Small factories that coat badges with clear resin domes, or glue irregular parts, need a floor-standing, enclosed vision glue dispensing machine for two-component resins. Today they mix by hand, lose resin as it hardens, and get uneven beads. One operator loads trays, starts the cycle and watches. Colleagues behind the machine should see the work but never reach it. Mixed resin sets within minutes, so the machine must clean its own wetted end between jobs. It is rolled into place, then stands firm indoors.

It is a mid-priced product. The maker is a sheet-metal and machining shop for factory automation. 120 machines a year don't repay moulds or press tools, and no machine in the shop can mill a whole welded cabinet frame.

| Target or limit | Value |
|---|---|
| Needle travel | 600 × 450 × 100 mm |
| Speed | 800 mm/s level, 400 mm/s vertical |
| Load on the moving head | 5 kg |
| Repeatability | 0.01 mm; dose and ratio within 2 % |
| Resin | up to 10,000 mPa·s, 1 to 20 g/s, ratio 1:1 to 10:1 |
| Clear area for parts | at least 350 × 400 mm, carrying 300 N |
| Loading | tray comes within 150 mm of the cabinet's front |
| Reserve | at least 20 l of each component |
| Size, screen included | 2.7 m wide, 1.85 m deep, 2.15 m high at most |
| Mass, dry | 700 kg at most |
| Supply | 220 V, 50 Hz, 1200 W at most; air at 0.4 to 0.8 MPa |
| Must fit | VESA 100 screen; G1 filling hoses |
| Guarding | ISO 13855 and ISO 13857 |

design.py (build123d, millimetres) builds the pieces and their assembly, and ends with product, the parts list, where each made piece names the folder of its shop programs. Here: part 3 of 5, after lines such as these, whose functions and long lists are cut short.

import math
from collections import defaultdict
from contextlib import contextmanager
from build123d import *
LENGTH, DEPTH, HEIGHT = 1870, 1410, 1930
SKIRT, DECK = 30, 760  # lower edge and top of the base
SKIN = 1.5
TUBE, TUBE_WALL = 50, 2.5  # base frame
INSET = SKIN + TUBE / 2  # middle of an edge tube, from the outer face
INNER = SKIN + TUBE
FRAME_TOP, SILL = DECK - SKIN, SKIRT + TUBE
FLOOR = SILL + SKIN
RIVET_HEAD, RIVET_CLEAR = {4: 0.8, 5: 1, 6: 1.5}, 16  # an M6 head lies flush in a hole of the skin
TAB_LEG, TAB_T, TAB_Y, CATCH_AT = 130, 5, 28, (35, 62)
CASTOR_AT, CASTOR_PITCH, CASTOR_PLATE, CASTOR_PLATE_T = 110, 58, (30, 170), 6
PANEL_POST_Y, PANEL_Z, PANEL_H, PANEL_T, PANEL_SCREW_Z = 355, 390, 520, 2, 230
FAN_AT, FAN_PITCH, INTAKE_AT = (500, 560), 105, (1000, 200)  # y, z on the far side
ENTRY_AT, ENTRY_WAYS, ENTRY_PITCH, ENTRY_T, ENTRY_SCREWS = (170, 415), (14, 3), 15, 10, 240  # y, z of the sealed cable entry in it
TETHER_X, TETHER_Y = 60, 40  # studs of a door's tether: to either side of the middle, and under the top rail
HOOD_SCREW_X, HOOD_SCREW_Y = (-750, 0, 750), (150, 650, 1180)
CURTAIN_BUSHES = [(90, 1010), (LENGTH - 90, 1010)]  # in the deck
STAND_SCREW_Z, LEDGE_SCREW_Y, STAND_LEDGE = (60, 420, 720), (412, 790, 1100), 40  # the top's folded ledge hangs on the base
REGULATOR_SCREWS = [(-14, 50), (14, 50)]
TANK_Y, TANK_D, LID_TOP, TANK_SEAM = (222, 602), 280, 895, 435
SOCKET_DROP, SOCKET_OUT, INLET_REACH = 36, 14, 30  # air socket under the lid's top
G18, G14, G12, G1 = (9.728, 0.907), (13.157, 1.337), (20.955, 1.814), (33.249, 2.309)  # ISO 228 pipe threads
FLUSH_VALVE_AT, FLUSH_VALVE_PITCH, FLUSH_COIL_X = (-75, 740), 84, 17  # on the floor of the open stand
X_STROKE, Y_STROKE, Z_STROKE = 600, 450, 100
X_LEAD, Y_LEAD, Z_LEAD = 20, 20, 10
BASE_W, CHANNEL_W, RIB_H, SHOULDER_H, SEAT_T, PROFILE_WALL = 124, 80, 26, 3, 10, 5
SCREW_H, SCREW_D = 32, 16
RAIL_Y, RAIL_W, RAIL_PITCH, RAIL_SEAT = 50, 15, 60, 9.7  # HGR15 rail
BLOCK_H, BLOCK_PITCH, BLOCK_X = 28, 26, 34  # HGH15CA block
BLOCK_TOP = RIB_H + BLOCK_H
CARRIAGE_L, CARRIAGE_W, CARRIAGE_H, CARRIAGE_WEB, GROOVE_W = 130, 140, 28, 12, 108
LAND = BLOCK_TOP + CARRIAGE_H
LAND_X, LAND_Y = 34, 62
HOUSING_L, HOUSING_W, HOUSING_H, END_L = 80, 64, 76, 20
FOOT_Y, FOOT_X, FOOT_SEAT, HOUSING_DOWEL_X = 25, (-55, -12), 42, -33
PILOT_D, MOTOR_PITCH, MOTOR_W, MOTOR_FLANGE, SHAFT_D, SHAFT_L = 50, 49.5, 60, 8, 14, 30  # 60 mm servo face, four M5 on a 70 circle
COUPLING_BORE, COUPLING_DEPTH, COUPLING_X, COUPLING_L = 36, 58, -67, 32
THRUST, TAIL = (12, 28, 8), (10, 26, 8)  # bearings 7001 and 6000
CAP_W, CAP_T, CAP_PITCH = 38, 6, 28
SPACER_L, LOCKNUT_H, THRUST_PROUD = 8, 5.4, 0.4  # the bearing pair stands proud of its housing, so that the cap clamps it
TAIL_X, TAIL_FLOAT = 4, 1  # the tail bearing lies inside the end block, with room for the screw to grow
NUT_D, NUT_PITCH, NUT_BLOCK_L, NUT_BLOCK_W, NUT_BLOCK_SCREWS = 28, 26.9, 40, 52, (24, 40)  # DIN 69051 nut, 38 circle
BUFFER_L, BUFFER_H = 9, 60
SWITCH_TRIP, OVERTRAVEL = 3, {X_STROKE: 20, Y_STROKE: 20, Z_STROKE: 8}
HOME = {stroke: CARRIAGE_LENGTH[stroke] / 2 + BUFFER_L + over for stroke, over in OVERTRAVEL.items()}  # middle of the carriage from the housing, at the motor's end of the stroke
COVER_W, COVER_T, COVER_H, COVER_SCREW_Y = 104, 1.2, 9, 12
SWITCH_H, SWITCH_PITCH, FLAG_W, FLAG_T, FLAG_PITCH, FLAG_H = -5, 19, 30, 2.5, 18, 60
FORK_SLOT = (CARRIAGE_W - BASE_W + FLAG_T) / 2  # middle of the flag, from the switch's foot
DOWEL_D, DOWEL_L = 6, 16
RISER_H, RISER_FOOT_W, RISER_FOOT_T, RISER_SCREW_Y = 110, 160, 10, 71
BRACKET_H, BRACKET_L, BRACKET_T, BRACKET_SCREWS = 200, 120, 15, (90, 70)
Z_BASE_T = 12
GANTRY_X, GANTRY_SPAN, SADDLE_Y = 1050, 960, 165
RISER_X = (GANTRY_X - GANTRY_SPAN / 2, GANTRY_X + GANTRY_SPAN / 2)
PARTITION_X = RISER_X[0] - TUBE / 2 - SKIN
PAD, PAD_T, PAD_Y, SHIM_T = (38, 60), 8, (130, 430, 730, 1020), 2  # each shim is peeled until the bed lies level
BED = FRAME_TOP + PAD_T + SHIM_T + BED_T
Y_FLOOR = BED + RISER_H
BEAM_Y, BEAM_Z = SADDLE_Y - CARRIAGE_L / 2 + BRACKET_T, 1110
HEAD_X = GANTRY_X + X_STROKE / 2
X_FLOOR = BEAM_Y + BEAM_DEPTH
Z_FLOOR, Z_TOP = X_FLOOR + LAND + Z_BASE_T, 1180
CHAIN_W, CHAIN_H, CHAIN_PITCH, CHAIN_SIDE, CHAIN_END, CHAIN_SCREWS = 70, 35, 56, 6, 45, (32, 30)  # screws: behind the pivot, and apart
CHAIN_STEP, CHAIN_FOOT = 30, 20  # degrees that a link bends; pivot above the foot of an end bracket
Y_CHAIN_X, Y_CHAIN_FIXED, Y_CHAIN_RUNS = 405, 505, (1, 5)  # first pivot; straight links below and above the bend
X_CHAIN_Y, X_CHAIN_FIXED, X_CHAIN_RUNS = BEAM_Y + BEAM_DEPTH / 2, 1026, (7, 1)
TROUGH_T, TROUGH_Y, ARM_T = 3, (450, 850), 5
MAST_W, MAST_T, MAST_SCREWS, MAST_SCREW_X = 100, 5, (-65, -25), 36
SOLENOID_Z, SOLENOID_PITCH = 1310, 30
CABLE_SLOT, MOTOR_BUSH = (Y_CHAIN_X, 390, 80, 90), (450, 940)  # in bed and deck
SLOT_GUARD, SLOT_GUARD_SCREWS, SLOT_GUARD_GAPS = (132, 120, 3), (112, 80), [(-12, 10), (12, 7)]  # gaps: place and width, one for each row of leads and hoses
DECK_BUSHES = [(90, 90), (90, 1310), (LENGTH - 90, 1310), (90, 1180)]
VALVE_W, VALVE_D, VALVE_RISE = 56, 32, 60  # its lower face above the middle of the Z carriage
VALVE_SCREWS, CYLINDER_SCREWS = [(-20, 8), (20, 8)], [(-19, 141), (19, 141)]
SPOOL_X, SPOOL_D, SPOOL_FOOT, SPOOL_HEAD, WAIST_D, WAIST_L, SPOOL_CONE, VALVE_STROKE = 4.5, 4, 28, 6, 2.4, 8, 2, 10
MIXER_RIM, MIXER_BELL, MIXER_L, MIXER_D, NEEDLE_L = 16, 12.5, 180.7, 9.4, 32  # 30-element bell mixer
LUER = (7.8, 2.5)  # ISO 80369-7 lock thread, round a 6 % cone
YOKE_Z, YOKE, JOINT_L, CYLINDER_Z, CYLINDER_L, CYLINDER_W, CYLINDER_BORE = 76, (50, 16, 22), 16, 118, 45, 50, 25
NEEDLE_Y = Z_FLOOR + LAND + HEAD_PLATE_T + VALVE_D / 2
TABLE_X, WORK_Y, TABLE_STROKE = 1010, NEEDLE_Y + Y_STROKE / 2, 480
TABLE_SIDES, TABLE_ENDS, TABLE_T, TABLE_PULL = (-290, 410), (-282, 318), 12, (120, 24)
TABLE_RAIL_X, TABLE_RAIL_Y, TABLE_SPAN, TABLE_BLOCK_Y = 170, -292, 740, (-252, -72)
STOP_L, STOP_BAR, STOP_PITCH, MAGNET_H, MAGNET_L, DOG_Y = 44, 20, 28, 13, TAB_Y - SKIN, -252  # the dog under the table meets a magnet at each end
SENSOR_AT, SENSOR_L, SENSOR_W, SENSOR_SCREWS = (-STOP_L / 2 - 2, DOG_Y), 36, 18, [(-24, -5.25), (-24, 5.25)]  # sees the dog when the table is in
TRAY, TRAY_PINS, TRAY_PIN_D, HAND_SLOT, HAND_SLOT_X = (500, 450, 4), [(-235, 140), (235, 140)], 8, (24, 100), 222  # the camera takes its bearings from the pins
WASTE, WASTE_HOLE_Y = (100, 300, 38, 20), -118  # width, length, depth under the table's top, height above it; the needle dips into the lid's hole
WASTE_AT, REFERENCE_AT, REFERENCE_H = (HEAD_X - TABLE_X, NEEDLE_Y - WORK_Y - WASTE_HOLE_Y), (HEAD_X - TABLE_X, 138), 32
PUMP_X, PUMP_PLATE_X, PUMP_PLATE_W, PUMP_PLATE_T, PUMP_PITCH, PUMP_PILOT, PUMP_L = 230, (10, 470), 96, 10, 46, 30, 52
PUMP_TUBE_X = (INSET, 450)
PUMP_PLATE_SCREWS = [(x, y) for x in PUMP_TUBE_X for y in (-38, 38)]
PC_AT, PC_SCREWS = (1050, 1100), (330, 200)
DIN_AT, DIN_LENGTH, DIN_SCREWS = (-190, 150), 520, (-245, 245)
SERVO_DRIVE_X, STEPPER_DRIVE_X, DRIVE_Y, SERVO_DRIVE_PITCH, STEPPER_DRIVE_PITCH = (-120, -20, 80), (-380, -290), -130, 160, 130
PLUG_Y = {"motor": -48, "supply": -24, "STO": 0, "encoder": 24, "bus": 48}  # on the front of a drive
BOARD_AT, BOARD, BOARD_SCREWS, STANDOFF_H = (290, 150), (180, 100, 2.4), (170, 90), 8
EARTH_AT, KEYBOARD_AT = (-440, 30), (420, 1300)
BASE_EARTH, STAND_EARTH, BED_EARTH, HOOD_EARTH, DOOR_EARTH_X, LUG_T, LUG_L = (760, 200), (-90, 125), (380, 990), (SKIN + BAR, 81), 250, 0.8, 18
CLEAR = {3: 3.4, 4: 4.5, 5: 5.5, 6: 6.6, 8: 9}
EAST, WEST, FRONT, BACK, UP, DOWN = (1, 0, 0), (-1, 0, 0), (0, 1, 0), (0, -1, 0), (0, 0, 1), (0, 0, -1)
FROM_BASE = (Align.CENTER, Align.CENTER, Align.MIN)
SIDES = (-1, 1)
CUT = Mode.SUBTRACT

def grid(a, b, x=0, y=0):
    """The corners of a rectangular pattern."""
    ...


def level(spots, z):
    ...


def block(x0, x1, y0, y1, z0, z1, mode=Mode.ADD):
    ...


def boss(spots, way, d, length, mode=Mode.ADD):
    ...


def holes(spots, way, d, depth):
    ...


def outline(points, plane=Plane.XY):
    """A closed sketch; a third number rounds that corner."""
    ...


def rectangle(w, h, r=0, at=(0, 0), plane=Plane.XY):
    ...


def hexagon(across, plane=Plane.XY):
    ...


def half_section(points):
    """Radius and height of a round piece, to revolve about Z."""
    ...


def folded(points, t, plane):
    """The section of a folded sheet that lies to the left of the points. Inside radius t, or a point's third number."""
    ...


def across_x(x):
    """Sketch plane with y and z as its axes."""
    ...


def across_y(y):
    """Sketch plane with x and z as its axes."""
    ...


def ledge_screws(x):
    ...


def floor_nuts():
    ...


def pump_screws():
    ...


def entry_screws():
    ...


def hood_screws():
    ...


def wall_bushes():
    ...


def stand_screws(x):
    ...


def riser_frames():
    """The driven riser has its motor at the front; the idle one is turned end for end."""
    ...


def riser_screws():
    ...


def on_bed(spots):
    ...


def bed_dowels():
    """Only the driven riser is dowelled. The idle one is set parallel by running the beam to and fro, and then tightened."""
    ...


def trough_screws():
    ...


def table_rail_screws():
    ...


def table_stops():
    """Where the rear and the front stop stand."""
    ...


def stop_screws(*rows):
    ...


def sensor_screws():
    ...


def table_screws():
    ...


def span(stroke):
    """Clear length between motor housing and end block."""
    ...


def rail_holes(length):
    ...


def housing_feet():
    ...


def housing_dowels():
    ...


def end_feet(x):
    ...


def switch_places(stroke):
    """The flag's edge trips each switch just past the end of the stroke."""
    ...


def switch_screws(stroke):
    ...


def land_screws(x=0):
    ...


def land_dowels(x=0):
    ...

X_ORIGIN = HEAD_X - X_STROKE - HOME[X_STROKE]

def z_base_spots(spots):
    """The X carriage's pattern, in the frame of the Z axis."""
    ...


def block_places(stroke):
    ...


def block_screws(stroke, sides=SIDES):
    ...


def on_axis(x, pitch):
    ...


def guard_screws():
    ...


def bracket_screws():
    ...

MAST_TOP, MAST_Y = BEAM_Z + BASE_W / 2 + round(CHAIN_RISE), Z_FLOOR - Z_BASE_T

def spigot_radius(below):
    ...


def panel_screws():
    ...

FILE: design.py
def make_ball_valve(thread, body, length, bore):
    """Male end down from z = 0, female end up, stem along +x."""
    with BuildPart() as valve:
        extrude(hexagon(body - 2), 8, UP)
        boss([(0, 0, 8)], UP, body, length - 18)
        extrude(hexagon(body - 2, Plane.XY.offset(length - 10)), 10, UP)
        boss([(0, 0, 0)], DOWN, thread, 0.65 * thread)
        boss([(0, 0, length / 2)], EAST, 12, body / 2 + 5)
        holes([(0, 0, -thread)], UP, bore, length + thread)
        holes([(0, 0, length)], DOWN, thread, 0.75 * thread)
        holes([(body / 2 + 5, 0, length / 2)], WEST, 6.1, 6)
    return valve.part


def make_valve_handle(length):
    """On the end of the stem; along +z it is open."""
    with BuildPart() as handle:
        boss([(-5.9, 0, 0)], EAST, 6, 10)
        extrude(outline([(0.1, -7), (2.1, -7), (2.1, 9), (7, 16), (7, 18), (0.1, 10)], across_y(-6)), 12, FRONT)
        extrude(rectangle(6, 14, 2, (7, 0), Plane.XY.offset(16)), length - 16, UP)
    return handle.part


def make_strainer():
    with BuildPart() as strainer:
        boss([(0, 0, 0)], UP, 28, 65)
        extrude(hexagon(28), 9, UP)
        extrude(hexagon(28, Plane.XY.offset(56)), 9, UP)
        boss([(0, 0, 0)], DOWN, G12[0], 13)
        leg = Plane((0, 0, 18), z_dir=(-1, 0, 0.8))
        boss([leg.origin], leg.z_dir, 24, 58)
        extrude(hexagon(22, leg.offset(58)), 8, leg.z_dir)
        holes([(0, 0, -13)], UP, 14, 78)
        holes([(0, 0, 65)], DOWN, G12[0], 15)
    return strainer.part


def make_elbow(thread, bore, reach):
    """Male end down from z = 0, hose nut along +x."""
    rise = 0.5 * reach
    with BuildPart() as elbow:
        boss([(0, 0, 0)], DOWN, thread, 0.62 * thread)
        extrude(hexagon(thread + 3), 5, UP)
        boss([(0, 0, 5)], UP, thread + 1, rise + 0.5 * thread - 4)
        boss([(0, 0, rise)], EAST, thread, reach - 10)
        extrude(hexagon(thread + 3, Plane((reach - 11, 0, rise), z_dir=EAST)), 11, EAST)
        holes([(0, 0, -thread)], UP, bore, thread + rise + bore / 2 + 0.5)
        holes([(0, 0, rise)], EAST, bore - 0.5, reach)
    return elbow.part


def make_air_inlet():
    """A push-in elbow with the tank's relief valve on its back."""
    with BuildPart() as inlet:
        add(make_elbow(G14[0], 6, INLET_REACH))
        boss([(-5, 0, INLET_REACH / 2)], WEST, 13, 18)
    return inlet.part


def make_plug(thread):
    with BuildPart() as plug:
        boss([(0, 0, 0)], DOWN, thread, 9)
        boss([(0, 0, 0)], UP, thread + 4, 2)
        extrude(hexagon(round(thread / 2), Plane.XY.offset(2)), 7, DOWN, mode=CUT)
    return plug.part


def make_fill_cap(d):
    with BuildPart() as cap:
        revolve(half_section([(G1[0] / 2, -15), (d / 2, -15), (d / 2, 3), (d / 2 - 1, 4), (0, 4), (0, 0), (G1[0] / 2, 0)]))
    return cap.part


def make_regulator(bowl=0):
    """Stands on its bracket on z = 0: knob up, gauge in front, ports left, right and behind."""
    with BuildPart() as regulator:
        block(-20, 20, -20, 58, 0, 2)
        holes(level(REGULATOR_SCREWS, 0), UP, CLEAR[4], 2)
        extrude(rectangle(40, 40, 4), 44, UP)
        boss([(0, 20, 26)], FRONT, 28, 24)
        boss([(-29, 0, 22)], EAST, 13, 58)
        boss([(0, -20, 22)], BACK, *((32, bowl) if bowl else (13, 9)))
        boss([(0, -8, 44)], UP, 12, 4)
        boss([(0, -8, 48)], UP, 44, 16)
        holes([(0, -8, 64)], DOWN, 38, 1.5)
        with Locations((0, -8, 62.5)):
            Box(26, 1.5, 1.2, rotation=(0, 0, 35))
    return regulator.part


def make_check_valve(branch=False):
    """The branch, along +x, takes the solvent on to the other side of the glue valve."""
    with BuildPart() as valve:
        boss([(0, 0, 0)], DOWN, G18[0], 5.5)
        extrude(hexagon(13), 18, UP)
        boss([(0, 0, 18)], UP, 11, 12 + 10 * branch)
        if branch:
            boss([(0, 0, 25)], EAST, 10.5, 14)
            holes([(0, 0, 25)], EAST, 2.5, 14)
        holes([(0, 0, -6)], UP, 3, 46)
    return valve.part


def make_level_probe():
    with BuildPart() as probe:
        boss([(0, 0, 0)], DOWN, G14[0], 10)
        boss([(0, 0, -10)], DOWN, 8, 50)
        extrude(hexagon(19), 8, UP)
        boss([(0, 0, 8)], UP, 16, 30)
    return probe.part


def make_air_switch():
    with BuildPart() as switch:
        boss([(0, 0, 0)], DOWN, G18[0], 6)
        extrude(hexagon(14), 7, UP)
        boss([(0, 0, 7)], UP, 15, 28)
    return switch.part

# ================================================================ bought: motion parts
def rail_section(play):
    a = RAIL_W / 2 + play
    half = [(a, 0), (a, 5), (a - 1.5, 7), (a - 1.5, 9.5), (a, 11), (a, 13.5 + play), (a - 1.5, RAIL_W + play)]
    return half + [(-y, z) for y, z in half[::-1]]


def make_rail(length):
    spots = [(x, 0, 0) for x in rail_holes(length)]
    with BuildPart() as rail:
        extrude(outline(rail_section(0), across_x(1)), length - 2, EAST)
        holes(spots, UP, CLEAR[4], RAIL_W)
        holes([(x, 0, RAIL_SEAT) for x, _, _ in spots], UP, 7.5, RAIL_W)
    return rail.part


def make_guide_block():
    with BuildPart() as guide:
        block(-20, 20, -17, 17, 4.3, BLOCK_H)
        block(-30.7, 30.7, -16.5, 16.5, 4.5, BLOCK_H - 1.5)
        extrude(outline(rail_section(0.04), across_x(-31)), 62, EAST, mode=CUT)
        holes(level(grid(BLOCK_PITCH, BLOCK_PITCH), BLOCK_H), DOWN, 4, 5.5)
    return guide.part


LOCKNUT_X = THRUST_PROUD - 2 * THRUST[2] - SPACER_L


def make_ball_screw(stroke):
    seat, r = span(stroke) + TAIL_X, SCREW_D / 2
    clip = seat + TAIL[2]
    with BuildPart() as screw:
        revolve(outline([(-49, 0), (-49, 4.5), (-48.5, 5), (-34, 5), (-34, 5.5), (-33.5, 6), (THRUST_PROUD, 6), (THRUST_PROUD, r), (seat - 3, r), (seat - 3, 7), (seat, 7), (seat, 5),
                         (clip, 5), (clip, 4.8), (clip + 1.1, 4.8), (clip + 1.1, 5), (clip + 3, 5), (clip + 3.5, 4.5), (clip + 3.5, 0)]), Axis.X)
    return screw.part


def make_ball_nut():
    x = NUT_BLOCK_L / 2
    with BuildPart() as nut:
        boss([(x, 0, 0)], EAST, 48, 10)
        block(x - 1, x + 11, -25, 25, -20, 20, Mode.INTERSECT)
        boss([(x, 0, 0)], WEST, NUT_D - 0.03, 45)
        holes([(x + 10, 0, 0)], WEST, SCREW_D + 0.08, 55)
        holes([(x, y, z) for y, z in grid(NUT_PITCH, NUT_PITCH)], EAST, CLEAR[5], 10)
    return nut.part


def make_coupling():
    with BuildPart() as coupling:
        revolve(half_section([(SHAFT_D / 2, 0), (16, 0), (16, 13), (12, 13), (12, 14), (16, 14), (16, 18), (12, 18), (12, 19), (16, 19), (16, COUPLING_L), (5, COUPLING_L), (5, 17.5), (SHAFT_D / 2, 17.5)]))
        for z0, z1 in ((0, 12), (20, COUPLING_L)):
            block(0, 17, -0.5, 0.5, z0, z1, CUT)
            holes([(11.5, 6, (z0 + z1) / 2)], FRONT, 6, 10)
    return coupling.part


def make_pump_coupling():
    with BuildPart() as coupling:
        add(make_coupling())
        block(-2.5, 2.5, 0, SHAFT_D / 2 + 2.3, 0, 17.5, CUT)  # DIN 6885 keyways
        block(-1.5, 1.5, 0, 6.4, 17.5, COUPLING_L, CUT)
    return coupling.part


def motor_section(w, plane):
    """A square frame, relieved for the screws at its corners."""
    with BuildSketch(plane) as sketch:
        Rectangle(w, w)
        with Locations(*grid(MOTOR_PITCH + 10, MOTOR_PITCH + 10)):
            RectangleRounded(21, 21, 5, mode=CUT)
    return sketch.sketch


def motor_face():
    extrude(rectangle(MOTOR_W, MOTOR_W, 4), MOTOR_FLANGE, DOWN)
    boss([(0, 0, 0)], UP, PILOT_D - 0.02, 3)
    holes(level(grid(MOTOR_PITCH, MOTOR_PITCH), 0), DOWN, CLEAR[5], MOTOR_FLANGE)


def make_servo(length):
    """Face on z = 0; power and encoder sockets on its +y side."""
    with BuildPart() as servo:
        motor_face()
        extrude(motor_section(MOTOR_W, Plane.XY.offset(-MOTOR_FLANGE)), length - MOTOR_FLANGE - 24, DOWN)
        extrude(motor_section(MOTOR_W - 3, Plane.XY.offset(24 - length)), 24, DOWN)
        block(-19, -1, 28, 43, 48 - length, 26 - length)
        block(2, 18, 28, 41, 22 - length, 2 - length)
        holes([(0, 0, 3)], DOWN, SHAFT_D + 0.1, 43)
    return servo.part


def make_motor_shaft():
    with BuildPart() as shaft:
        revolve(half_section([(0, -39.95), (SHAFT_D / 2, -39.95), (SHAFT_D / 2, SHAFT_L - 0.5), (SHAFT_D / 2 - 0.5, SHAFT_L), (0, SHAFT_L)]))
    return shaft.part


def make_pump_motor_shaft():
    with BuildPart() as shaft:
        add(make_motor_shaft())
        block(-2.48, 2.48, 0, SHAFT_D / 2 + 2, 14, SHAFT_L - 1)
    return shaft.part


def make_pump_motor():
    with BuildPart() as motor:
        motor_face()
        boss([(0, 0, -MOTOR_FLANGE)], DOWN, 58, 52)
        extrude(motor_section(57, Plane.XY.offset(-60)), 100, DOWN)
        block(-10, 10, 27, 40, -135, -158)
        holes([(0, 0, 3)], DOWN, SHAFT_D + 0.1, 43)
    return motor.part


def make_gear_pump():
    """A stack of five plates; inlet on its end, outlet and pressure switch on top. The relief valve on its side spills from outlet to inlet.
    The 8 cc pump has wider gears in the same frame."""
    with BuildPart() as pump:
        for k, (z, t) in enumerate(((0, 12), (12, 9), (21, 10), (31, 9), (40, 12))):
            extrude(rectangle(76 - k % 2, 60 - k % 2, 5, plane=Plane.XY.offset(z)), t, UP)
        boss([(0, 0, 0)], DOWN, PUMP_PILOT - 0.03, 6)
        boss([(0, 0, PUMP_L)], UP, 22, 22)
        boss([(-22, 29, 26)], FRONT, 17, 25)
        boss([(22, 29, 26)], FRONT, 22, 50)
        extrude(hexagon(19, Plane((-37, 0, 26), z_dir=WEST)), 12, WEST)
        boss([(-49, 0, 26)], WEST, 16, 20)
        holes([(0, 0, PUMP_L + 22)], DOWN, 12, 30)
        holes([(-22, 54, 26)], BACK, 7, 30)
        holes([(0, 0, -6)], UP, 10.1, 36)
        holes(level(grid(PUMP_PITCH - 18, PUMP_PITCH), 0), UP, CLEAR[5], PUMP_L)
    return pump.part


def make_pump_shaft():
    with BuildPart() as shaft:
        revolve(half_section([(0, -49), (4.5, -49), (5, -48.5), (5, 29.95), (0, 29.95)]))
        block(-1.48, 1.48, 0, 6.2, -48, -36)
    return shaft.part


def make_buffer():
    with BuildPart() as buffer:
        revolve(half_section([(0, -6), (2, -6), (2, 0), (6, 0), (6, BUFFER_L - 2), (4.5, BUFFER_L), (0, BUFFER_L)]))
    return buffer.part


def make_fork_switch():
    """Screwed down on z = 0; the flag passes along x through the fork."""
    with BuildPart() as switch:
        extrude(rectangle(26, 8, 2), 3, UP)
        block(-3.5, 3.5, -6, 13, 0, FORK_SLOT + 7)
        block(-4, 4, 2, 14, FORK_SLOT - 2.5, FORK_SLOT + 2.5, CUT)
        holes([(s * SWITCH_PITCH / 2, 0, 0) for s in SIDES], UP, CLEAR[3], 3)
    return switch.part


def make_table_sensor():
    """It looks along +x from the origin."""
    with BuildPart() as sensor:
        extrude(rectangle(SENSOR_L, SENSOR_W, 1, (-SENSOR_L / 2, 0)), SENSOR_W, UP)
        holes(level(SENSOR_SCREWS, 0), UP, CLEAR[3], SENSOR_W)
    return sensor.part


def chain_cheeks(x, outer, reach):
    """A pair of cheeks round the pivot at x. The outer ones have the eyes, the inner ones the pins."""
    edge, t = CHAIN_W / 2, CHAIN_SIDE / 2
    for s in SIDES:
        face = s * (edge if outer else edge - t - 0.25)
        boss([(x, face, 0)], (0, -s, 0), CHAIN_H - 1, t)
        block(x, x + reach, face, face - s * t, 0.5 - CHAIN_H / 2, CHAIN_H / 2 - 0.5)
        if outer:
            holes([(x, face, 0)], (0, -s, 0), 10.2, t)
        else:
            boss([(x, face, 0)], (0, s, 0), 10, t)


def make_chain_link():
    """From its pivot at the origin to the next one along +x; it bends toward +z."""
    a, b = CHAIN_H / 2 + 0.5, CHAIN_PITCH - CHAIN_H / 2 - 0.5
    with BuildPart() as link:
        block(a, b, -CHAIN_W / 2, CHAIN_W / 2, -CHAIN_H / 2, CHAIN_H / 2)
        block(a, b, CHAIN_SIDE - CHAIN_W / 2, CHAIN_W / 2 - CHAIN_SIDE, 4 - CHAIN_H / 2, CHAIN_H / 2 - 4, CUT)
        chain_cheeks(0, True, a + 1)
        chain_cheeks(CHAIN_PITCH, False, -a - 1)
    return link.part


def make_chain_end(moving):
    """The bracket behind the pivot at the origin. The fixed one has pins, the moving one eyes."""
    with BuildPart() as end:
        block(-CHAIN_END, -CHAIN_H / 2 - 0.5, -CHAIN_W / 2, CHAIN_W / 2, -CHAIN_FOOT, CHAIN_H / 2)
        block(-CHAIN_END, 0, CHAIN_SIDE - CHAIN_W / 2, CHAIN_W / 2 - CHAIN_SIDE, 3 - CHAIN_FOOT, CHAIN_H, CUT)
        chain_cheeks(0, moving, -CHAIN_H / 2 - 1.5)
        with Locations((-CHAIN_END - 4, 0, -CHAIN_FOOT)):
            with GridLocations(0, 10, 1, 6):
                Box(10, 5, 3, align=FROM_BASE)  # comb, to which the cables are tied
        holes([(-CHAIN_SCREWS[0], s * CHAIN_SCREWS[1] / 2, -CHAIN_FOOT) for s in SIDES], UP, CLEAR[5], 3)
    return end.part


def make_cylinder():
    with BuildPart() as cylinder:
        extrude(rectangle(CYLINDER_W, VALVE_D, 3), CYLINDER_L, UP)
        holes([(0, 0, 0)], UP, 10.1, 12)
        holes([(0, 0, 12)], UP, CYLINDER_BORE, 8 + VALVE_STROKE)
        holes([(x, VALVE_D / 2, z - CYLINDER_Z) for x, z in CYLINDER_SCREWS], BACK, CLEAR[5], VALVE_D)
        boss([(-CYLINDER_W / 2, 0, z) for z in (8, 36)], WEST, 10, 12)
    return cylinder.part


def make_piston_rod():
    shoulder, r, low = YOKE_Z + YOKE[2] + JOINT_L - CYLINDER_Z, CYLINDER_BORE / 2 - 0.05, 12 + VALVE_STROKE
    with BuildPart() as piston:
        revolve(half_section([(0, shoulder - 7), (3, shoulder - 7), (3, shoulder), (5, shoulder), (5, low), (r, low), (r, low + 8), (0, low + 8)]))
    return piston.part


def make_floating_joint():
    """Lets the rod stand 0.5 off the spools' middle. Its ball and socket are left out"""
    with BuildPart() as joint:
        boss([(0, 0, 0)], DOWN, 6, 7)
        extrude(hexagon(14), JOINT_L, UP)
        holes([(0, 0, JOINT_L)], DOWN, 6, 9)
    return joint.part


def make_static_mixer():
    """z = 0 is the rim of its bell, which has the spigot's taper. Its elements are left out"""
    r, tip, floor = MIXER_D / 2, -MIXER_L, MIXER_BELL - 2
    with BuildPart() as mixer:
        revolve(half_section([(spigot_radius(MIXER_RIM), 0), (8.5, 0), (8.5, -MIXER_BELL), (r, -MIXER_BELL), (r, tip + 2), (LUER[0] / 2, tip + 2), (LUER[0] / 2, tip + 10), (2.3, tip + 10),
                              (2, tip), (1.2, tip), (1.2, tip + 12), (3.2, tip + 22), (3.2, -floor), (spigot_radius(MIXER_RIM + floor), -floor)]))
    return mixer.part


def make_dispensing_needle():
    with BuildPart() as needle:
        revolve(half_section([(2.3, 10), (LUER[0] / 2, 10), (LUER[0] / 2, 2), (3, 2), (3, -7), (1.05, -7), (1.05, -NEEDLE_L), (0.8, -NEEDLE_L), (0.8, 0), (2, 0)]))
    return needle.part


def make_solenoid_valve():
    with BuildPart() as valve:
        extrude(rectangle(56, 27, 1), 18, UP)
        block(28, 62, -12, 16, 1, 22)
        boss([(s * 7, 0, 18) for s in SIDES], UP, 10, 12)
        boss([(0, -13, 9)], BACK, 11, 14)
        holes([(s * SOLENOID_PITCH / 2, 0, 0) for s in SIDES], UP, CLEAR[3], 18)
    return valve.part


def make_solvent_valve():
    """Solvent and air enter side by side from +y, each under its coil, and leave by one port."""
    coils = [(s * FLUSH_COIL_X, -8) for s in SIDES]
    with BuildPart() as valve:
        extrude(rectangle(FLUSH_VALVE_PITCH + 14, 26, 3), 3, UP)
        extrude(rectangle(70, 56, 3), 27, UP)
        boss([(x, 28, 15) for x, _ in coils], FRONT, 13, 14)
        boss([(0, -28, 15)], BACK, 13, 14)
        boss(level(coils, 27), UP, 30, 40)
        holes([(x, 42, 15) for x, _ in coils] + [(0, -28, 15)], BACK, 4, 14)
        holes([(FLUSH_COIL_X, 19, 27)], DOWN, G18[0], 8)
        holes([(s * FLUSH_VALVE_PITCH / 2, 0, 0) for s in SIDES], UP, CLEAR[4], 3)
    return valve.part


# ================================================================ bought: controls
def make_din_rail():
    with BuildPart() as rail:
        extrude(folded([(-17.5, 6.5), (-13.5, 6.5, 0.8), (-13.5, 0, 0.8), (13.5, 0, 0.8), (13.5, 6.5, 0.8), (17.5, 6.5)], 1, across_x(-DIN_LENGTH / 2)), DIN_LENGTH, EAST)  # EN 60715
        holes([(x, 0, 0) for x in DIN_SCREWS], UP, CLEAR[4], 1)
    return rail.part


def make_din_unit(w, h, d):
    """A housing that snaps on the 35 mm rail with a sprung latch, with a terminal step above and below."""
    with BuildPart() as unit:
        extrude(outline([(-h / 2, 3), (h / 2, 3), (h / 2, 0.7 * d), (h / 2 - 14, 0.7 * d), (h / 2 - 14, d), (14 - h / 2, d), (14 - h / 2, 0.7 * d), (-h / 2, 0.7 * d)], across_x(-w / 2)), w, EAST)
        block(-w, w, -17.5, 17.5, 6.5, 7.5, CUT)
        block(-w, w, -16.9, 16.9, 0, 7, CUT)
        block(-w, w, -17.5, -16.4, 7, 24, CUT)
        block(-w, w, -21, -19.3, 0, 24, CUT)
        with Locations(*[(0, s * (h / 2 - 7), 0.7 * d) for s in SIDES]):
            with GridLocations(11, 0, int(w // 11), 1):
                Cylinder(2.5, 6, mode=CUT)
    return unit.part


def make_drive(w, pitch, d):
    with BuildPart() as drive:
        extrude(rectangle(w, pitch + 12, 2), 3, UP)
        extrude(rectangle(w, pitch - 14, 2), d, UP)
        with Locations((w / 2, 0, d / 2)):
            with GridLocations(0, 12, 1, 8):
                Box(8, 5, d - 30, mode=CUT)
        for y in PLUG_Y.values():
            block(-9, 9, y - 9, y + 9, d, d + 12)
        holes([(0, s * pitch / 2, 0) for s in SIDES], UP, CLEAR[4], 3)
    return drive.part


def make_pc():
    with BuildPart() as pc:
        extrude(rectangle(PC_SCREWS[0] + 20, 260, 3), 3, UP)
        extrude(rectangle(300, 260, 4), 110, UP)
        with Locations((0, 0, 110)):
            with GridLocations(16, 0, 17, 1):
                Box(8, 260, 16, mode=CUT)
        for x in range(-120, 121, 40):
            block(x - 14, x + 14, -136, -130, 40, 60)
        holes(level(grid(*PC_SCREWS), 0), UP, CLEAR[4], 3)
    return pc.part


# ================================================================ where each copy sits, in the order of assembly
places, bodies = defaultdict(list), defaultdict(list, frame=[])
joins, joints, couples, drives, stops, loops, cables, order = ([] for _ in range(8))
benches, earths, tethers, probes, coil_springs = [order], {}, [], [], []
HERE = Location()
ENDS = (HERE, Pos(LENGTH, DEPTH) * Rot(0, 0, 180))  # rear and front of the base
ENTRY = Plane((PARTITION_X, *ENTRY_AT), x_dir=BACK, z_dir=WEST).location
UNDER_SLOT = Plane((*CABLE_SLOT[:2], FRAME_TOP), x_dir=EAST, z_dir=DOWN).location


def at(point, z=UP, x=None):
    return Plane(point, x_dir=x, z_dir=z).location


def point(frame, p=(0, 0, 0)):
    return [round(v, 3) for v in (frame * Pos(*p)).position]


def heading(frame, way=UP):
    return [round(v, 4) + 0 for v in (frame * Pos(*way)).position - frame.position]


def place(piece, spots, body="frame"):
    names = [f"{piece}-{len(places[piece]) + k + 1}" for k in range(len(spots))]
    places[piece] += spots
    bodies[body] += names
    return names


def put(names, way, travel=60, **more):
    """A step; way is a direction, or a list of moves from the copies' place outward."""
    benches[-1].append({"put": names, **({"path": way} if isinstance(way[0], (list, tuple)) else {"from": list(way), "travel": travel}), **more})
    return names


def fit(piece, spots, way=None, travel=60, body="frame"):
    """Places copies and puts them in; without a way, each comes down its own z axis."""
    names, ways = place(piece, spots, body), [list(way or heading(spot)) for spot in spots]
    for k, one in enumerate(ways):
        if one not in ways[:k]:
            put([name for name, other in zip(names, ways) if other == one], one, travel)
    return names


def screws(piece, frame, spots, way=UP, body="frame", out=None):
    """out: the whole way, for screws that are brought in through a door or hatch."""
    return fit(piece, [frame * at(p, way) for p in spots], out, int(piece.rpartition("x")[2]) + 5, body)


def dowels(frame, spots, seat, way=UP, body="frame"):
    pins = fit("Dowel", [frame * at(p, way) * Pos(0, 0, -DOWEL_L / 2) for p in spots], travel=DOWEL_L, body=body)
    join(pins, [seat], "press")


def rivet_nuts(d, spots, way, tubes):
    """Set after coating; one tube is named for each."""
    pair(fit(f"Rivet nut M{d}", [at(p, way) for p in spots], travel=15), tubes, "stake")


def join(these, those, how):
    joins.extend([a, b, how] for a in these for b in those)


def pair(these, those, how):
    joins.extend([a, b, how] for a, b in zip(these, those))


@contextmanager
def group(name, way, travel=60, **more):
    benches.append([])
    yield
    steps = benches.pop()
    benches[-1].append({"group": name, "steps": steps})
    put(["@" + name], way, travel, **more)


def lug(name, spot, nut=True):
    """The ring terminal of an earth lead, on bare metal."""
    fit("Ring terminal", [spot], travel=15)
    fit("Earth nut" if nut else "Button screw M5x12", [spot * Pos(0, 0, LUG_T)], travel=17)
    earths[name] = spot * Pos(LUG_L, 0, 2.4)


def pressed_stud(name, spot, t, sheet):
    """An earth stud, pressed in from behind a sheet whose face is the spot's z = 0, and masked."""
    join(fit("Earth stud", [spot * Pos(0, 0, -t)], heading(spot, DOWN), 15), sheet, "press")
    lug(name, spot)


def welded_stud(name, spot, seat, stud="Weld stud"):
    """An earth stud, welded on before coating, and masked."""
    join(fit(stud, [spot], travel=15), seat, "weld")
    lug(name, spot * Pos(0, 0, LUG_T))


def tether_stud(spot, seat):
    """Holds one end of a door's wire rope."""
    join(fit("Weld stud", [spot], travel=15), seat, "weld")
    fit("Tether eye", [spot * Pos(0, 0, LUG_T)], travel=15)
    fit("Lock nut M5", [spot * Pos(0, 0, 2 * LUG_T)], travel=17)
    tethers.append(spot * Pos(LUG_L, 0, LUG_T + 2.4))


def clinch_nuts(frame, spots, t, sheet):
    """Behind a sheet whose face is the frame's z = 0."""
    join(fit("Clinch nut M4", [frame * at(p, DOWN) for p in level(spots, -t)], travel=10), sheet, "press")


def hinge(name, on, frame, axis=UP, **more):
    joints.append({"name": name, "type": "hinge", "on": on, "moves": name, "at": point(frame), "axis": heading(frame, axis), **more})


def copies(piece, shape):
    return [spot * shape for spot in places[piece]]


def build_base():
    """MIG-welded frame; skins and deck are stitch welded to it, ground flush and powder coated."""
    low, high, far = SKIRT + TUBE / 2, FRAME_TOP - TUBE / 2, LENGTH - INSET
    posts = fit("Stand post", [Pos(INSET, INSET, SKIRT)])
    sills = fit("Sill rail", [Pos(LENGTH / 2, INSET, low)], EAST)
    posts += fit("Corner post", [Pos(far, INSET, SKIRT)], EAST)
    lower = fit("Pump tube", [Pos(x, DEPTH / 2, low) for x in PUMP_TUBE_X], FRONT) + fit("Floor tube", [Pos(x, DEPTH / 2, low) for x in (*RISER_X, far)], FRONT)
    sills += fit("Sill rail", [ENDS[1] * Pos(LENGTH / 2, INSET, low)], FRONT)
    posts += fit("Stand post", [Pos(INSET, DEPTH - INSET, SKIRT)], FRONT) + fit("Corner post", [Pos(far, DEPTH - INSET, SKIRT)], FRONT)
    corners = [Pos(x, y, SILL) * Rot(0, 0, turn) for x, y, turn in ((0, 0, 0), (LENGTH, 0, 90), (0, DEPTH, 270), (LENGTH, DEPTH, 180))]
    plates = fit("Castor plate", corners, UP, 700)
    uprights = fit("Panel post", [Pos(x, PANEL_POST_Y, SILL) for x in RISER_X])
    floor = fit("Floor pan", [Pos(0, 0, SILL)], UP, 700)
    with group("partition", UP, 700):
        partition = fit("Partition", [Pos(PARTITION_X, 0)])
        clinch_nuts(ENTRY, entry_screws(), SKIN, partition)
    tops = fit("Top rail", [end * Pos(LENGTH / 2, INSET, high) for end in ENDS])
    edges = fit("Stand tube", [Pos(INSET, DEPTH / 2, high)]) + fit("Hood tube", [Pos(far, DEPTH / 2, high)])
    bearers = fit("Bed tube", [Pos(x, DEPTH / 2, high) for x in RISER_X])
    pads = fit("Bed pad", [Pos(x, y, FRAME_TOP) for x in RISER_X for y in PAD_Y])
    tab_spots = [end * Pos(x, TAB_Y + TAB_T / 2, FRAME_TOP - TUBE) * Rot(0, 0, turn) for end in ENDS for x, turn in ((INNER, 0), (LENGTH - INNER, 180))]
    tabs = fit("Catch tab", tab_spots[:2], BACK) + fit("Catch tab", tab_spots[2:], FRONT)
    wall = fit("Stand side skin", [HERE], WEST)
    fan_wall = fit("Fan side skin", [Pos(LENGTH - SKIN, 0)], EAST)
    skins = fit("Door skin", [Pos(LENGTH / 2, 0)], BACK) + fit("Door skin", [ENDS[1] * Pos(LENGTH / 2, 0)], FRONT)
    deck = fit("Deck", [Pos(0, 0, FRAME_TOP)])
    for k in (0, 1):
        join([sills[k], tops[k], skins[k]], posts[2 * k:2 * k + 2], "weld")
        join([lower[-k], edges[k], (wall + fan_wall)[k]], posts[k::2], "weld")
        join([skins[k]], [sills[k], tops[k]], "weld")
        join(plates[2 * k:2 * k + 2], [sills[k]], "weld")
        join(plates[k::2], [lower[-k]], "weld")
        join([uprights[k]], [lower[k + 2], bearers[k]], "weld")
        join(pads[k * len(PAD_Y):][:len(PAD_Y)], [bearers[k]], "weld")
        join(tabs[2 * k:2 * k + 2], [tops[k]], "weld")
    join(lower[1:-1], sills, "weld")
    join(partition, floor + uprights[:1] + bearers[:1], "weld")
    join(bearers, tops, "weld")
    join(floor, sills + lower, "weld")
    join(deck, tops + edges + bearers, "weld")

    rivet_nuts(6, level(hood_screws(), FRAME_TOP), UP, [tube for tube in tops[:1] + edges for _ in HOOD_SCREW_Y])
    rivet_nuts(6, level(pump_screws(), SILL), UP, [lower[x != INSET] for x, _ in pump_screws()])
    rivet_nuts(6, stand_screws(SKIN), WEST, [post for post in posts[::2] for _ in STAND_SCREW_Z])
    rivet_nuts(6, [(x, PANEL_POST_Y - TUBE / 2, z) for x, z in grid(GANTRY_SPAN, 2 * PANEL_SCREW_Z, GANTRY_X, PANEL_Z)], BACK, [post for post in uprights for _ in SIDES])
    rivet_nuts(6, ledge_screws(SKIN), WEST, edges[:1] * len(LEDGE_SCREW_Y))
    clinch_nuts(Pos(0, 0, FLOOR), floor_nuts(), SKIN, floor)
    clinch_nuts(UNDER_SLOT, grid(*SLOT_GUARD_SCREWS), SKIN, deck)
    pressed_stud("base", Pos(*BASE_EARTH, FLOOR), SKIN, floor)
    for end, rail in zip(ENDS, tops):
        tether_stud(end * at((LENGTH / 2 + TETHER_X, TETHER_Y, FRAME_TOP - TUBE), DOWN, WEST), [rail])
    fit("Cable entry", [ENTRY], travel=20)
    screws("Screw M4x16", ENTRY, level(entry_screws(), ENTRY_T))
    fit("Castor", [corner * Pos(CASTOR_AT, CASTOR_AT) for corner in corners], DOWN, 90)
    for corner in corners:
        screws("Screw M6x12", corner, level(grid(CASTOR_PITCH, CASTOR_PITCH, CASTOR_AT, CASTOR_AT), -6), DOWN)
    join(fit("Cable bush", [at((0, y, z), WEST) for y, z in wall_bushes()], travel=15), wall, "snap")
    join(fit("Cable bush", [Pos(x, y, DECK) for x, y in DECK_BUSHES + [MOTOR_BUSH]], travel=15), deck, "snap")
    join(fit("Short cable bush", [Pos(x, y, DECK) for x, y in CURTAIN_BUSHES], travel=15), deck, "snap")
    fit("Fan", [at((LENGTH - SKIN, *FAN_AT), WEST, FRONT)])
    screws("Button screw M4x35", HERE, [(LENGTH, y, z) for y, z in grid(FAN_PITCH, FAN_PITCH, *FAN_AT)], EAST)
    fit("Lock nut M4", [at((LENGTH - SKIN - 25, y, z), WEST) for y, z in grid(FAN_PITCH, FAN_PITCH, *FAN_AT)], [[-100, 0, 0], [0, -700, 0]])
    fit("Door magnet", [end * at((x, TAB_Y, FRAME_TOP - TUBE - CATCH_AT[1]), BACK) for end in ENDS for x in (INNER + CATCH_AT[0], LENGTH - INNER - CATCH_AT[0])])


def shaft_at(frame, x):
    """On a screw's centre line, z along it and y away from the base."""
    return frame * at((x, 0, SCREW_H), EAST, FRONT)


def fit_motor(frame, motor, shaft, driven, fixed, rotor, kind="Coupling"):
    back = heading(frame, WEST)
    coupling = fit(kind, [shaft_at(frame, COUPLING_X)], back, body=rotor)
    parts = put(place(motor, [shaft_at(frame, -HOUSING_L)], fixed) + place(shaft, [shaft_at(frame, -HOUSING_L)], rotor), back, 40)
    screws("Screw M5x20", frame, on_axis(-HOUSING_L - MOTOR_FLANGE, MOTOR_PITCH), WEST, fixed)
    join(coupling, [parts[1], driven], "clamp")
    hinge(rotor, fixed, shaft_at(frame, 0))
    return parts


PUMPS = [at((PUMP_X, y, FLOOR + PUMP_PLATE_T), UP, WEST) for y in TANK_Y]
PANEL = at((GANTRY_X, PANEL_POST_Y - TUBE / 2 - RIVET_HEAD[6] - PANEL_T, PANEL_Z), BACK, EAST)
DIN_UNITS = {"Breaker": (-410, 36, 85, 72), "Mains filter": (-360, 45, 95, 80), "Contactor": (-307, 45, 80, 86), "Safety relay": (-254, 45, 100, 114),  # place, width, height, depth
             "Supply 24 V": (-190, 63, 125, 114), "Supply 48 V": (-115, 63, 125, 114), "Terminal strip": (-15, 120, 66, 48)}


def build_metering():
    for name, kind, frame, y, out in zip(("pump A", "pump B"), ("Large gear pump", "Gear pump"), PUMPS, TANK_Y, (-350, 900)):
        with group(name + " unit", [[0, 0, 15], [60, 0, 0], [0, out, 0]]):
            fit("Pump plate", [Pos(0, y, FLOOR)])
            fit("Pump housing", [frame])
            screws("Screw M5x50", frame, level(housing_feet(), FOOT_SEAT))
            pump = put(place(kind, [shaft_at(frame, 0)]) + place(kind + " shaft", [shaft_at(frame, 0)], name), WEST)
            screws("Screw M5x60", frame, [(PUMP_L, a, b) for a, b in grid(PUMP_PITCH - 18, PUMP_PITCH, 0, SCREW_H)], EAST)
            motor = fit_motor(frame, "Pump motor", "Pump motor shaft", pump[1], "frame", name, "Pump coupling")
            fit("Coupling guard", [frame * Pos(0, 0, HOUSING_H)])
            screws("Button screw M4x8", frame, level(guard_screws(), HOUSING_H + COVER_T))
        screws("Screw M6x25", Pos(0, y), level(PUMP_PLATE_SCREWS, FLOOR + PUMP_PLATE_T), out=[[0, 0, 160], [60, 0, 0], [0, -750, 0]])
        # 1.1 N m at 750 rpm and 2 N m at rest, through 5:1 at 90 %. The larger pump asks 3.3 N m at 26 bar, where its pressure switch stops it,
        # and 3.8 N m with its relief valve wide open at 30 bar.
        drives.append({"joint": name, "by": motor, "rated": 5, "peak": 9, "speed": 900})
    fit("PC", [Pos(*PC_AT, FLOOR)], [[0, 0, 15], [0, 500, 0]])
    screws("Button screw M4x10", HERE, level(floor_nuts(), FLOOR + 3), out=[[0, 0, 150], [0, 600, 0]])


def build_controls():
    with group("electrical panel", BACK, 400):
        plate = fit("Electrical plate", [PANEL])
        join(fit("Standoff", [PANEL * Pos(x, y, -PANEL_T) for x, y in grid(*BOARD_SCREWS, *BOARD_AT)], FRONT, 15), plate, "press")
        pressed_stud("plate", PANEL * Pos(*EARTH_AT), PANEL_T, plate)
        clinch_nuts(PANEL, panel_screws(), PANEL_T, plate)
        fit("IO board", [PANEL * Pos(*BOARD_AT, STANDOFF_H)])
        screws("Screw M3x8", PANEL, level(grid(*BOARD_SCREWS, *BOARD_AT), STANDOFF_H + BOARD[2]))
        rail = fit("DIN rail", [PANEL * Pos(*DIN_AT)])
        screws("Button screw M4x6", PANEL, level(panel_screws()[-2:], 1))
        for name, (x, *_) in DIN_UNITS.items():
            join(fit(name, [PANEL * Pos(x, DIN_AT[1])], travel=20), rail, "snap")
        fit("Servo drive", [PANEL * Pos(x, DRIVE_Y) for x in SERVO_DRIVE_X])
        fit("Stepper drive", [PANEL * Pos(x, DRIVE_Y) for x in STEPPER_DRIVE_X])
        screws("Button screw M4x8", PANEL, level(panel_screws()[:-2], 3))
    screws("Button screw M6x16", PANEL, level(grid(GANTRY_SPAN, 2 * PANEL_SCREW_Z), 0))


def fit_guides(frame, stroke, position, rail, sides, fixed, moving):
    """The screws of the Y rails, which hold the beam square, take the whole depth of the seat and are drawn up to 4 N m."""
    fit(rail, [frame * Pos(0, s * RAIL_Y, RIB_H) for s in sides], body=fixed)
    screws("Screw M4x20" if stroke == Y_STROKE else "Screw M4x16", frame, [(x, s * RAIL_Y, RIB_H + RAIL_SEAT) for s in sides for x in rail_holes(span(stroke))], body=fixed)
    for x in block_places(stroke):
        fit("Guide block", [frame * Pos(position + x, s * RAIL_Y, RIB_H) for s in sides], heading(frame, EAST), span(stroke) - position - x + 36, moving)


def fit_end_block(frame, fixed, rotor=None):
    """With a rotor it carries the tail bearing, whose outer ring floats in it, and slides over the screw's end."""
    with group(f"end block {len(places['End block']) + 1}", heading(frame, EAST if rotor else UP), 30):
        fit("End block", [frame], body=fixed)
        buffer = fit("Buffer", [frame * at((0, 0, BUFFER_H), WEST)], travel=8, body=fixed)
        if rotor:
            spot = shaft_at(frame, TAIL_X)
            put(place("Tail bearing outer ring", [spot], fixed) + place("Tail bearing inner ring", [spot], rotor), heading(frame, WEST), 30)
    screws("Screw M5x50", frame, level(end_feet(END_L / 2), FOOT_SEAT), body=fixed)
    return buffer


def fit_carriage(slide, stroke, sides, moving):
    carriage = fit("Y carriage" if stroke == Y_STROKE else "Carriage", [slide * Pos(0, 0, BLOCK_TOP)], body=moving)
    screws("Screw M4x16", slide, level(block_screws(stroke, sides), BLOCK_TOP + CARRIAGE_WEB), body=moving)
    return carriage


def fit_cover(frame, stroke, piece, fixed):
    fit(piece, [frame * Pos(0, 0, HOUSING_H)], body=fixed)
    screws("Button screw M4x8", frame, [(x, s * COVER_SCREW_Y, HOUSING_H + COVER_T) for x in (-END_L / 2, span(stroke) + END_L / 2) for s in SIDES], body=fixed)


def build_axis(axis, frame, base, stroke, lead, position, sides, switch_side, fixed, moving):
    """Rails, ball screw, servo, carriage, switches and cover, on a base that is in place."""
    rotor, along, back = axis + " screw", heading(frame, EAST), heading(frame, WEST)
    slide = frame * Pos(position, 0)
    fit_guides(frame, stroke, position, axis + " rail", sides, fixed, moving)
    dowels(frame, level(housing_dowels(), 0), base, body=fixed)
    with group(axis + " fixed bearing", heading(frame), 90):
        fit("Motor housing", [frame], body=fixed)
        for k in (2, 1):
            spot = shaft_at(frame, THRUST_PROUD - k * THRUST[2])
            put(place("Thrust bearing outer ring", [spot], fixed) + place("Thrust bearing inner ring", [spot], rotor), along, 30)
        fit("Bearing cap", [shaft_at(frame, THRUST_PROUD)], body=fixed)
        screws("Screw M4x12", frame, on_axis(THRUST_PROUD + CAP_T, CAP_PITCH), EAST, fixed)
        buffers = fit("Buffer", [frame * at((0, 0, BUFFER_H), EAST)], travel=8, body=fixed)
    screws("Screw M5x50", frame, level(housing_feet(), FOOT_SEAT), body=fixed)
    with group(axis + " spindle", [[60 * v for v in along], [100 * v for v in heading(frame)]]):
        screw, nut = put(place(axis + " ball screw", [frame * Pos(0, 0, SCREW_H)], rotor) + place(axis + " ball nut", [slide * Pos(0, 0, SCREW_H)], moving), UP)
        fit("Nut housing", [slide * Pos(0, 0, SCREW_H)], back, position + 90, moving)
        screws("Screw M5x20", slide, on_axis(NUT_BLOCK_L / 2 + 10, NUT_PITCH), EAST, moving)
    fit("Bearing spacer", [shaft_at(frame, LOCKNUT_X)], back, 70, rotor)
    fit("Bearing locknut", [shaft_at(frame, LOCKNUT_X - LOCKNUT_H)], back, 70, rotor)
    buffers += fit_end_block(frame * Pos(span(stroke), 0), fixed, rotor)
    join(fit("Circlip", [shaft_at(frame, span(stroke) + TAIL_X + TAIL[2])], travel=15, body=rotor), [screw], "snap")
    motor = fit_motor(frame, axis + " servo", axis + " servo shaft", screw, fixed, rotor)
    carriage = fit_carriage(slide, stroke, sides, moving)
    screws("Screw M5x20", slide, level(grid(*NUT_BLOCK_SCREWS), BLOCK_TOP + CARRIAGE_WEB), body=moving)
    out, upright = (0, switch_side, 0), (-switch_side, 0, 0)
    fit("Fork switch", [frame * at((x, switch_side * BASE_W / 2, SWITCH_H), out, upright) for x in switch_places(stroke)], travel=20, body=fixed)
    screws("Screw M3x8", frame, [(x, switch_side * (BASE_W / 2 + 3), SWITCH_H) for x in switch_screws(stroke)], out, fixed)
    fit("Flag", [slide * at((0, switch_side * CARRIAGE_W / 2, FLAG_H), out, upright)], heading(frame), 30, moving)
    screws("Screw M3x8", slide, [(s * FLAG_PITCH / 2, switch_side * (CARRIAGE_W / 2 + FLAG_T), FLAG_H) for s in SIDES], out, moving)
    fit_cover(frame, stroke, axis + " cover", fixed)

    way = [abs(v) for v in along]
    sense = sum(along)
    reach = [sense * (HOME[stroke] + x - position) for x in (-OVERTRAVEL[stroke], stroke + OVERTRAVEL[stroke])]
    stops.extend({"joint": axis, "at": end, "between": carriage + [buffer]} for end, buffer in zip(reach, buffers))
    joints.append({"name": axis, "type": "slide", "on": fixed, "moves": moving, "at": point(slide, (0, 0, SCREW_H)), "axis": way, "range": sorted(reach)})
    couples.append({"follows": rotor, "drive": axis, "ratio": -sense * 360 / lead, "between": [screw, nut], "unit": True})
    thrust = 2 * math.pi * 0.9 * 1000 / lead * (1.27 if axis == "Y" else 0.64)  # N, from the servo's rated torque at 90 % efficiency
    drives.append({"joint": axis, "by": motor, "rated": int(thrust), "peak": int(3 * thrust), "speed": 40 * lead, "brake": axis == "Z"})


Y_AXIS, IDLE_AXIS = (frame.location for frame in riser_frames())
X_AXIS = at((X_ORIGIN, X_FLOOR, BEAM_Z), FRONT, EAST)
Z_AXIS = at((HEAD_X, Z_FLOOR, Z_TOP), FRONT, DOWN)

HEAD = Pos(HEAD_X, NEEDLE_Y, Z_TOP - HOME[Z_STROKE] + VALVE_RISE)
TABLE_FOOT, TABLE = Pos(TABLE_X, WORK_Y, BED), Pos(TABLE_X, WORK_Y, BED + BLOCK_H)
SADDLES = [Pos(x, SADDLE_Y, Y_FLOOR + LAND) for x in RISER_X]
CHAINS = {"Y": (at((Y_CHAIN_X, Y_CHAIN_FIXED, BED + TROUGH_T + CHAIN_FOOT), UP, FRONT), *Y_CHAIN_RUNS),
          "X": (Pos(X_CHAIN_FIXED, X_CHAIN_Y, BEAM_Z + BASE_W / 2 + CHAIN_FOOT), *X_CHAIN_RUNS)}


def chain_bends(axis, steps=0):
    """The angle at each pivot, once the axis has gone so many steps of two links."""
    _, lower, upper = CHAINS[axis]
    return [0] * (lower + steps) + [CHAIN_STEP] * (180 // CHAIN_STEP) + [0] * (upper - steps)


def chain_links(axis):
    spot = CHAINS[axis][0]
    for k, bend in enumerate(chain_bends(axis)):
        spot = spot * Rot(0, -bend, 0)
        yield f"{axis} link {k + 1}", spot, bend
        spot = spot * Pos(CHAIN_PITCH, 0)


def fit_chain(axis, fixed, moving):
    """The links clip together: their cheeks spring over the pins."""
    first, on = CHAINS[axis][0], fixed
    feet = [(-CHAIN_SCREWS[0], s * CHAIN_SCREWS[1] / 2, 3 - CHAIN_FOOT) for s in SIDES]
    fit("Chain fixed end", [first], body=fixed)
    screws("Button screw M5x12" if fixed == "frame" else "Button screw M5x8", first, feet, body=fixed)
    for name, spot, bend in chain_links(axis):
        order.append({"put": place("Chain link", [spot], name), "in_place": "opened"})
        hinge(name, on, spot, BACK, range=[-bend - 0.5, CHAIN_STEP - bend + 0.5], limp=True)
        on = name
    last = spot * Pos(CHAIN_PITCH, 0) * Rot(0, 180, 0)
    order.append({"put": place("Chain moving end", [last], moving), "in_place": "opened"})
    screws("Button screw M5x8", last, feet, body=moving)
    loops.append({"between": [on, moving], "at": point(last), "axis": heading(last, FRONT)})


def build_table():
    """The table is pulled out by hand until the tray is 100 from the cabinet's front. A magnet holds it at each end."""
    rails = [TABLE_FOOT * at((s * TABLE_RAIL_X, TABLE_RAIL_Y, 0), UP, FRONT) for s in SIDES]
    fit("Table rail", rails)
    screws("Screw M4x16", HERE, level(table_rail_screws(), BED + RAIL_SEAT))
    for y in TABLE_BLOCK_Y:
        fit("Guide block", [rail * Pos(y - TABLE_RAIL_Y, 0) for rail in rails], FRONT, TABLE_RAIL_Y + TABLE_SPAN - y + 40, "table")
    fit("Table stop", [TABLE_FOOT * Pos(0, y) for y in table_stops()])
    screws("Screw M5x30", TABLE_FOOT, level(stop_screws(*table_stops()), STOP_BAR))
    magnets = fit("Table magnet", [TABLE_FOOT * at((0, y - s * STOP_BAR / 2, MAGNET_H), (0, -s, 0)) for y, s in zip(table_stops(), SIDES)], travel=12)
    fit("Table sensor", [TABLE_FOOT * Pos(*SENSOR_AT)])
    screws("Screw M3x25", HERE, level(sensor_screws(), BED + SENSOR_W))
    top = TABLE * Pos(0, 0, TABLE_T)
    with group("table", [[0, 0, 30], [0, 800, 0]]):
        table = fit("Work table", [TABLE], body="table")
        dog = fit("Table stop", [TABLE * at((0, DOG_Y, 0), DOWN, EAST)], body="table")
        screws("Screw M5x30", TABLE, level(stop_screws(DOG_Y), -STOP_BAR), DOWN, "table")
        join(fit("Tray pin", [top * Pos(*p) for p in TRAY_PINS], travel=15, body="table"), table, "press")
    screws("Countersunk screw M4x16", top, level(table_screws(), 0), body="table")
    join(fit("Tray", [top], body="table") + fit("Waste box", [top * Pos(*WASTE_AT)], [[0, 0, WASTE[2] + 2], [0, 500, 0]], body="table"), table, "rests")
    fit("Needle reference", [top * Pos(*REFERENCE_AT)], body="table")
    joints.append({"name": "table", "type": "slide", "on": "frame", "moves": "table", "at": point(TABLE), "axis": FRONT, "range": [0, TABLE_STROKE]})
    stops.extend({"joint": "table", "at": end, "between": dog + [magnet]} for end, magnet in zip((0, TABLE_STROKE), magnets))


def build_gantry():
    pads = [(x, y) for x in RISER_X for y in PAD_Y]
    fit("Shim", [Pos(x, y, FRAME_TOP + PAD_T) for x, y in pads])
    bed = fit("Bed", [Pos(0, 0, BED)])
    screws("Countersunk screw M8x25", HERE, level(pads, BED))
    lug("bed", Pos(*BED_EARTH, BED), nut=False)
    dowels(HERE, level(bed_dowels(), BED), bed[0])
    riser_ = fit("Drive riser", [Y_AXIS]) + fit("Idle riser", [IDLE_AXIS])
    screws("Screw M6x20", HERE, level(on_bed(riser_screws()), BED + RISER_FOOT_T))
    build_axis("Y", Y_AXIS, riser_[0], Y_STROKE, Y_LEAD, HOME[Y_STROKE] + Y_STROKE, [-1], -1, "frame", "beam")
    fit_guides(IDLE_AXIS, Y_STROKE, HOME[Y_STROKE], "Y rail", [-1], "frame", "beam")
    fit_end_block(IDLE_AXIS * Rot(0, 0, 180), "frame")
    fit_end_block(IDLE_AXIS * Pos(span(Y_STROKE), 0), "frame")
    fit_carriage(IDLE_AXIS * Pos(HOME[Y_STROKE], 0) * Rot(0, 0, 180), Y_STROKE, [1], "beam")
    fit_cover(IDLE_AXIS, Y_STROKE, "Idle cover", "frame")

    brackets = []
    for saddle in SADDLES:
        with group(f"beam bracket {len(brackets) + 1}", UP):
            brackets += fit("Beam bracket", [saddle], body="beam")
            dowels(saddle, [(y, x, 0) for x, y in land_dowels()], brackets[-1], DOWN, "beam")
    fit("Chain arm", [SADDLES[0] * Pos(0, 0, BRACKET_T)], WEST, 40, "beam")
    for saddle, bracket in zip(SADDLES, brackets):
        for side in SIDES:
            arm = ARM_T * (saddle is SADDLES[0] and side < 0)
            screws(f"Screw M5x{25 + arm}", saddle, [(side * LAND_Y, s * LAND_X, BRACKET_T + arm) for s in SIDES], body="beam")
        dowels(HERE, [(saddle.position.X, BEAM_Y, BEAM_Z)], bracket, FRONT, "beam")
    beam = fit("Beam", [X_AXIS], body="beam")
    for saddle in SADDLES:
        screws("Screw M6x25", saddle, [(x, -CARRIAGE_L / 2, z) for x, z in bracket_screws()], BACK, "beam")
    build_axis("X", X_AXIS, beam[0], X_STROKE, X_LEAD, HOME[X_STROKE] + X_STROKE, SIDES, 1, "beam", "carriage")

    with group("Z base with mast", FRONT):
        base = fit("Z base", [Z_AXIS], body="carriage")
        dowels(Z_AXIS, level(z_base_spots(land_dowels()), -Z_BASE_T), base[0], DOWN, "carriage")
        fit("Chain mast", [Pos(HEAD_X, 0)], BACK, body="carriage")
        screws("Screw M5x12", Z_AXIS, [(x, s * MAST_SCREW_X, -Z_BASE_T - MAST_T) for x in MAST_SCREWS for s in SIDES], DOWN, "carriage")
        solenoid = at((HEAD_X, MAST_Y - MAST_T, SOLENOID_Z), BACK, EAST)
        fit("Solenoid valve", [solenoid], body="carriage")
        screws("Screw M3x25", solenoid, [(s * SOLENOID_PITCH / 2, 0, 18) for s in SIDES], body="carriage")
    screws("Screw M5x20", Z_AXIS, level(z_base_spots(land_screws()), 0), body="carriage")
    build_axis("Z", Z_AXIS, base[0], Z_STROKE, Z_LEAD, HOME[Z_STROKE], SIDES, -1, "carriage", "head")

    build_table()
    fit("Chain trough", [Pos(Y_CHAIN_X, 0, BED)])
    screws("Button screw M5x12", HERE, level(trough_screws()[2:], BED + TROUGH_T))
    fit_chain("Y", "frame", "beam")
    fit_chain("X", "beam", "carriage")
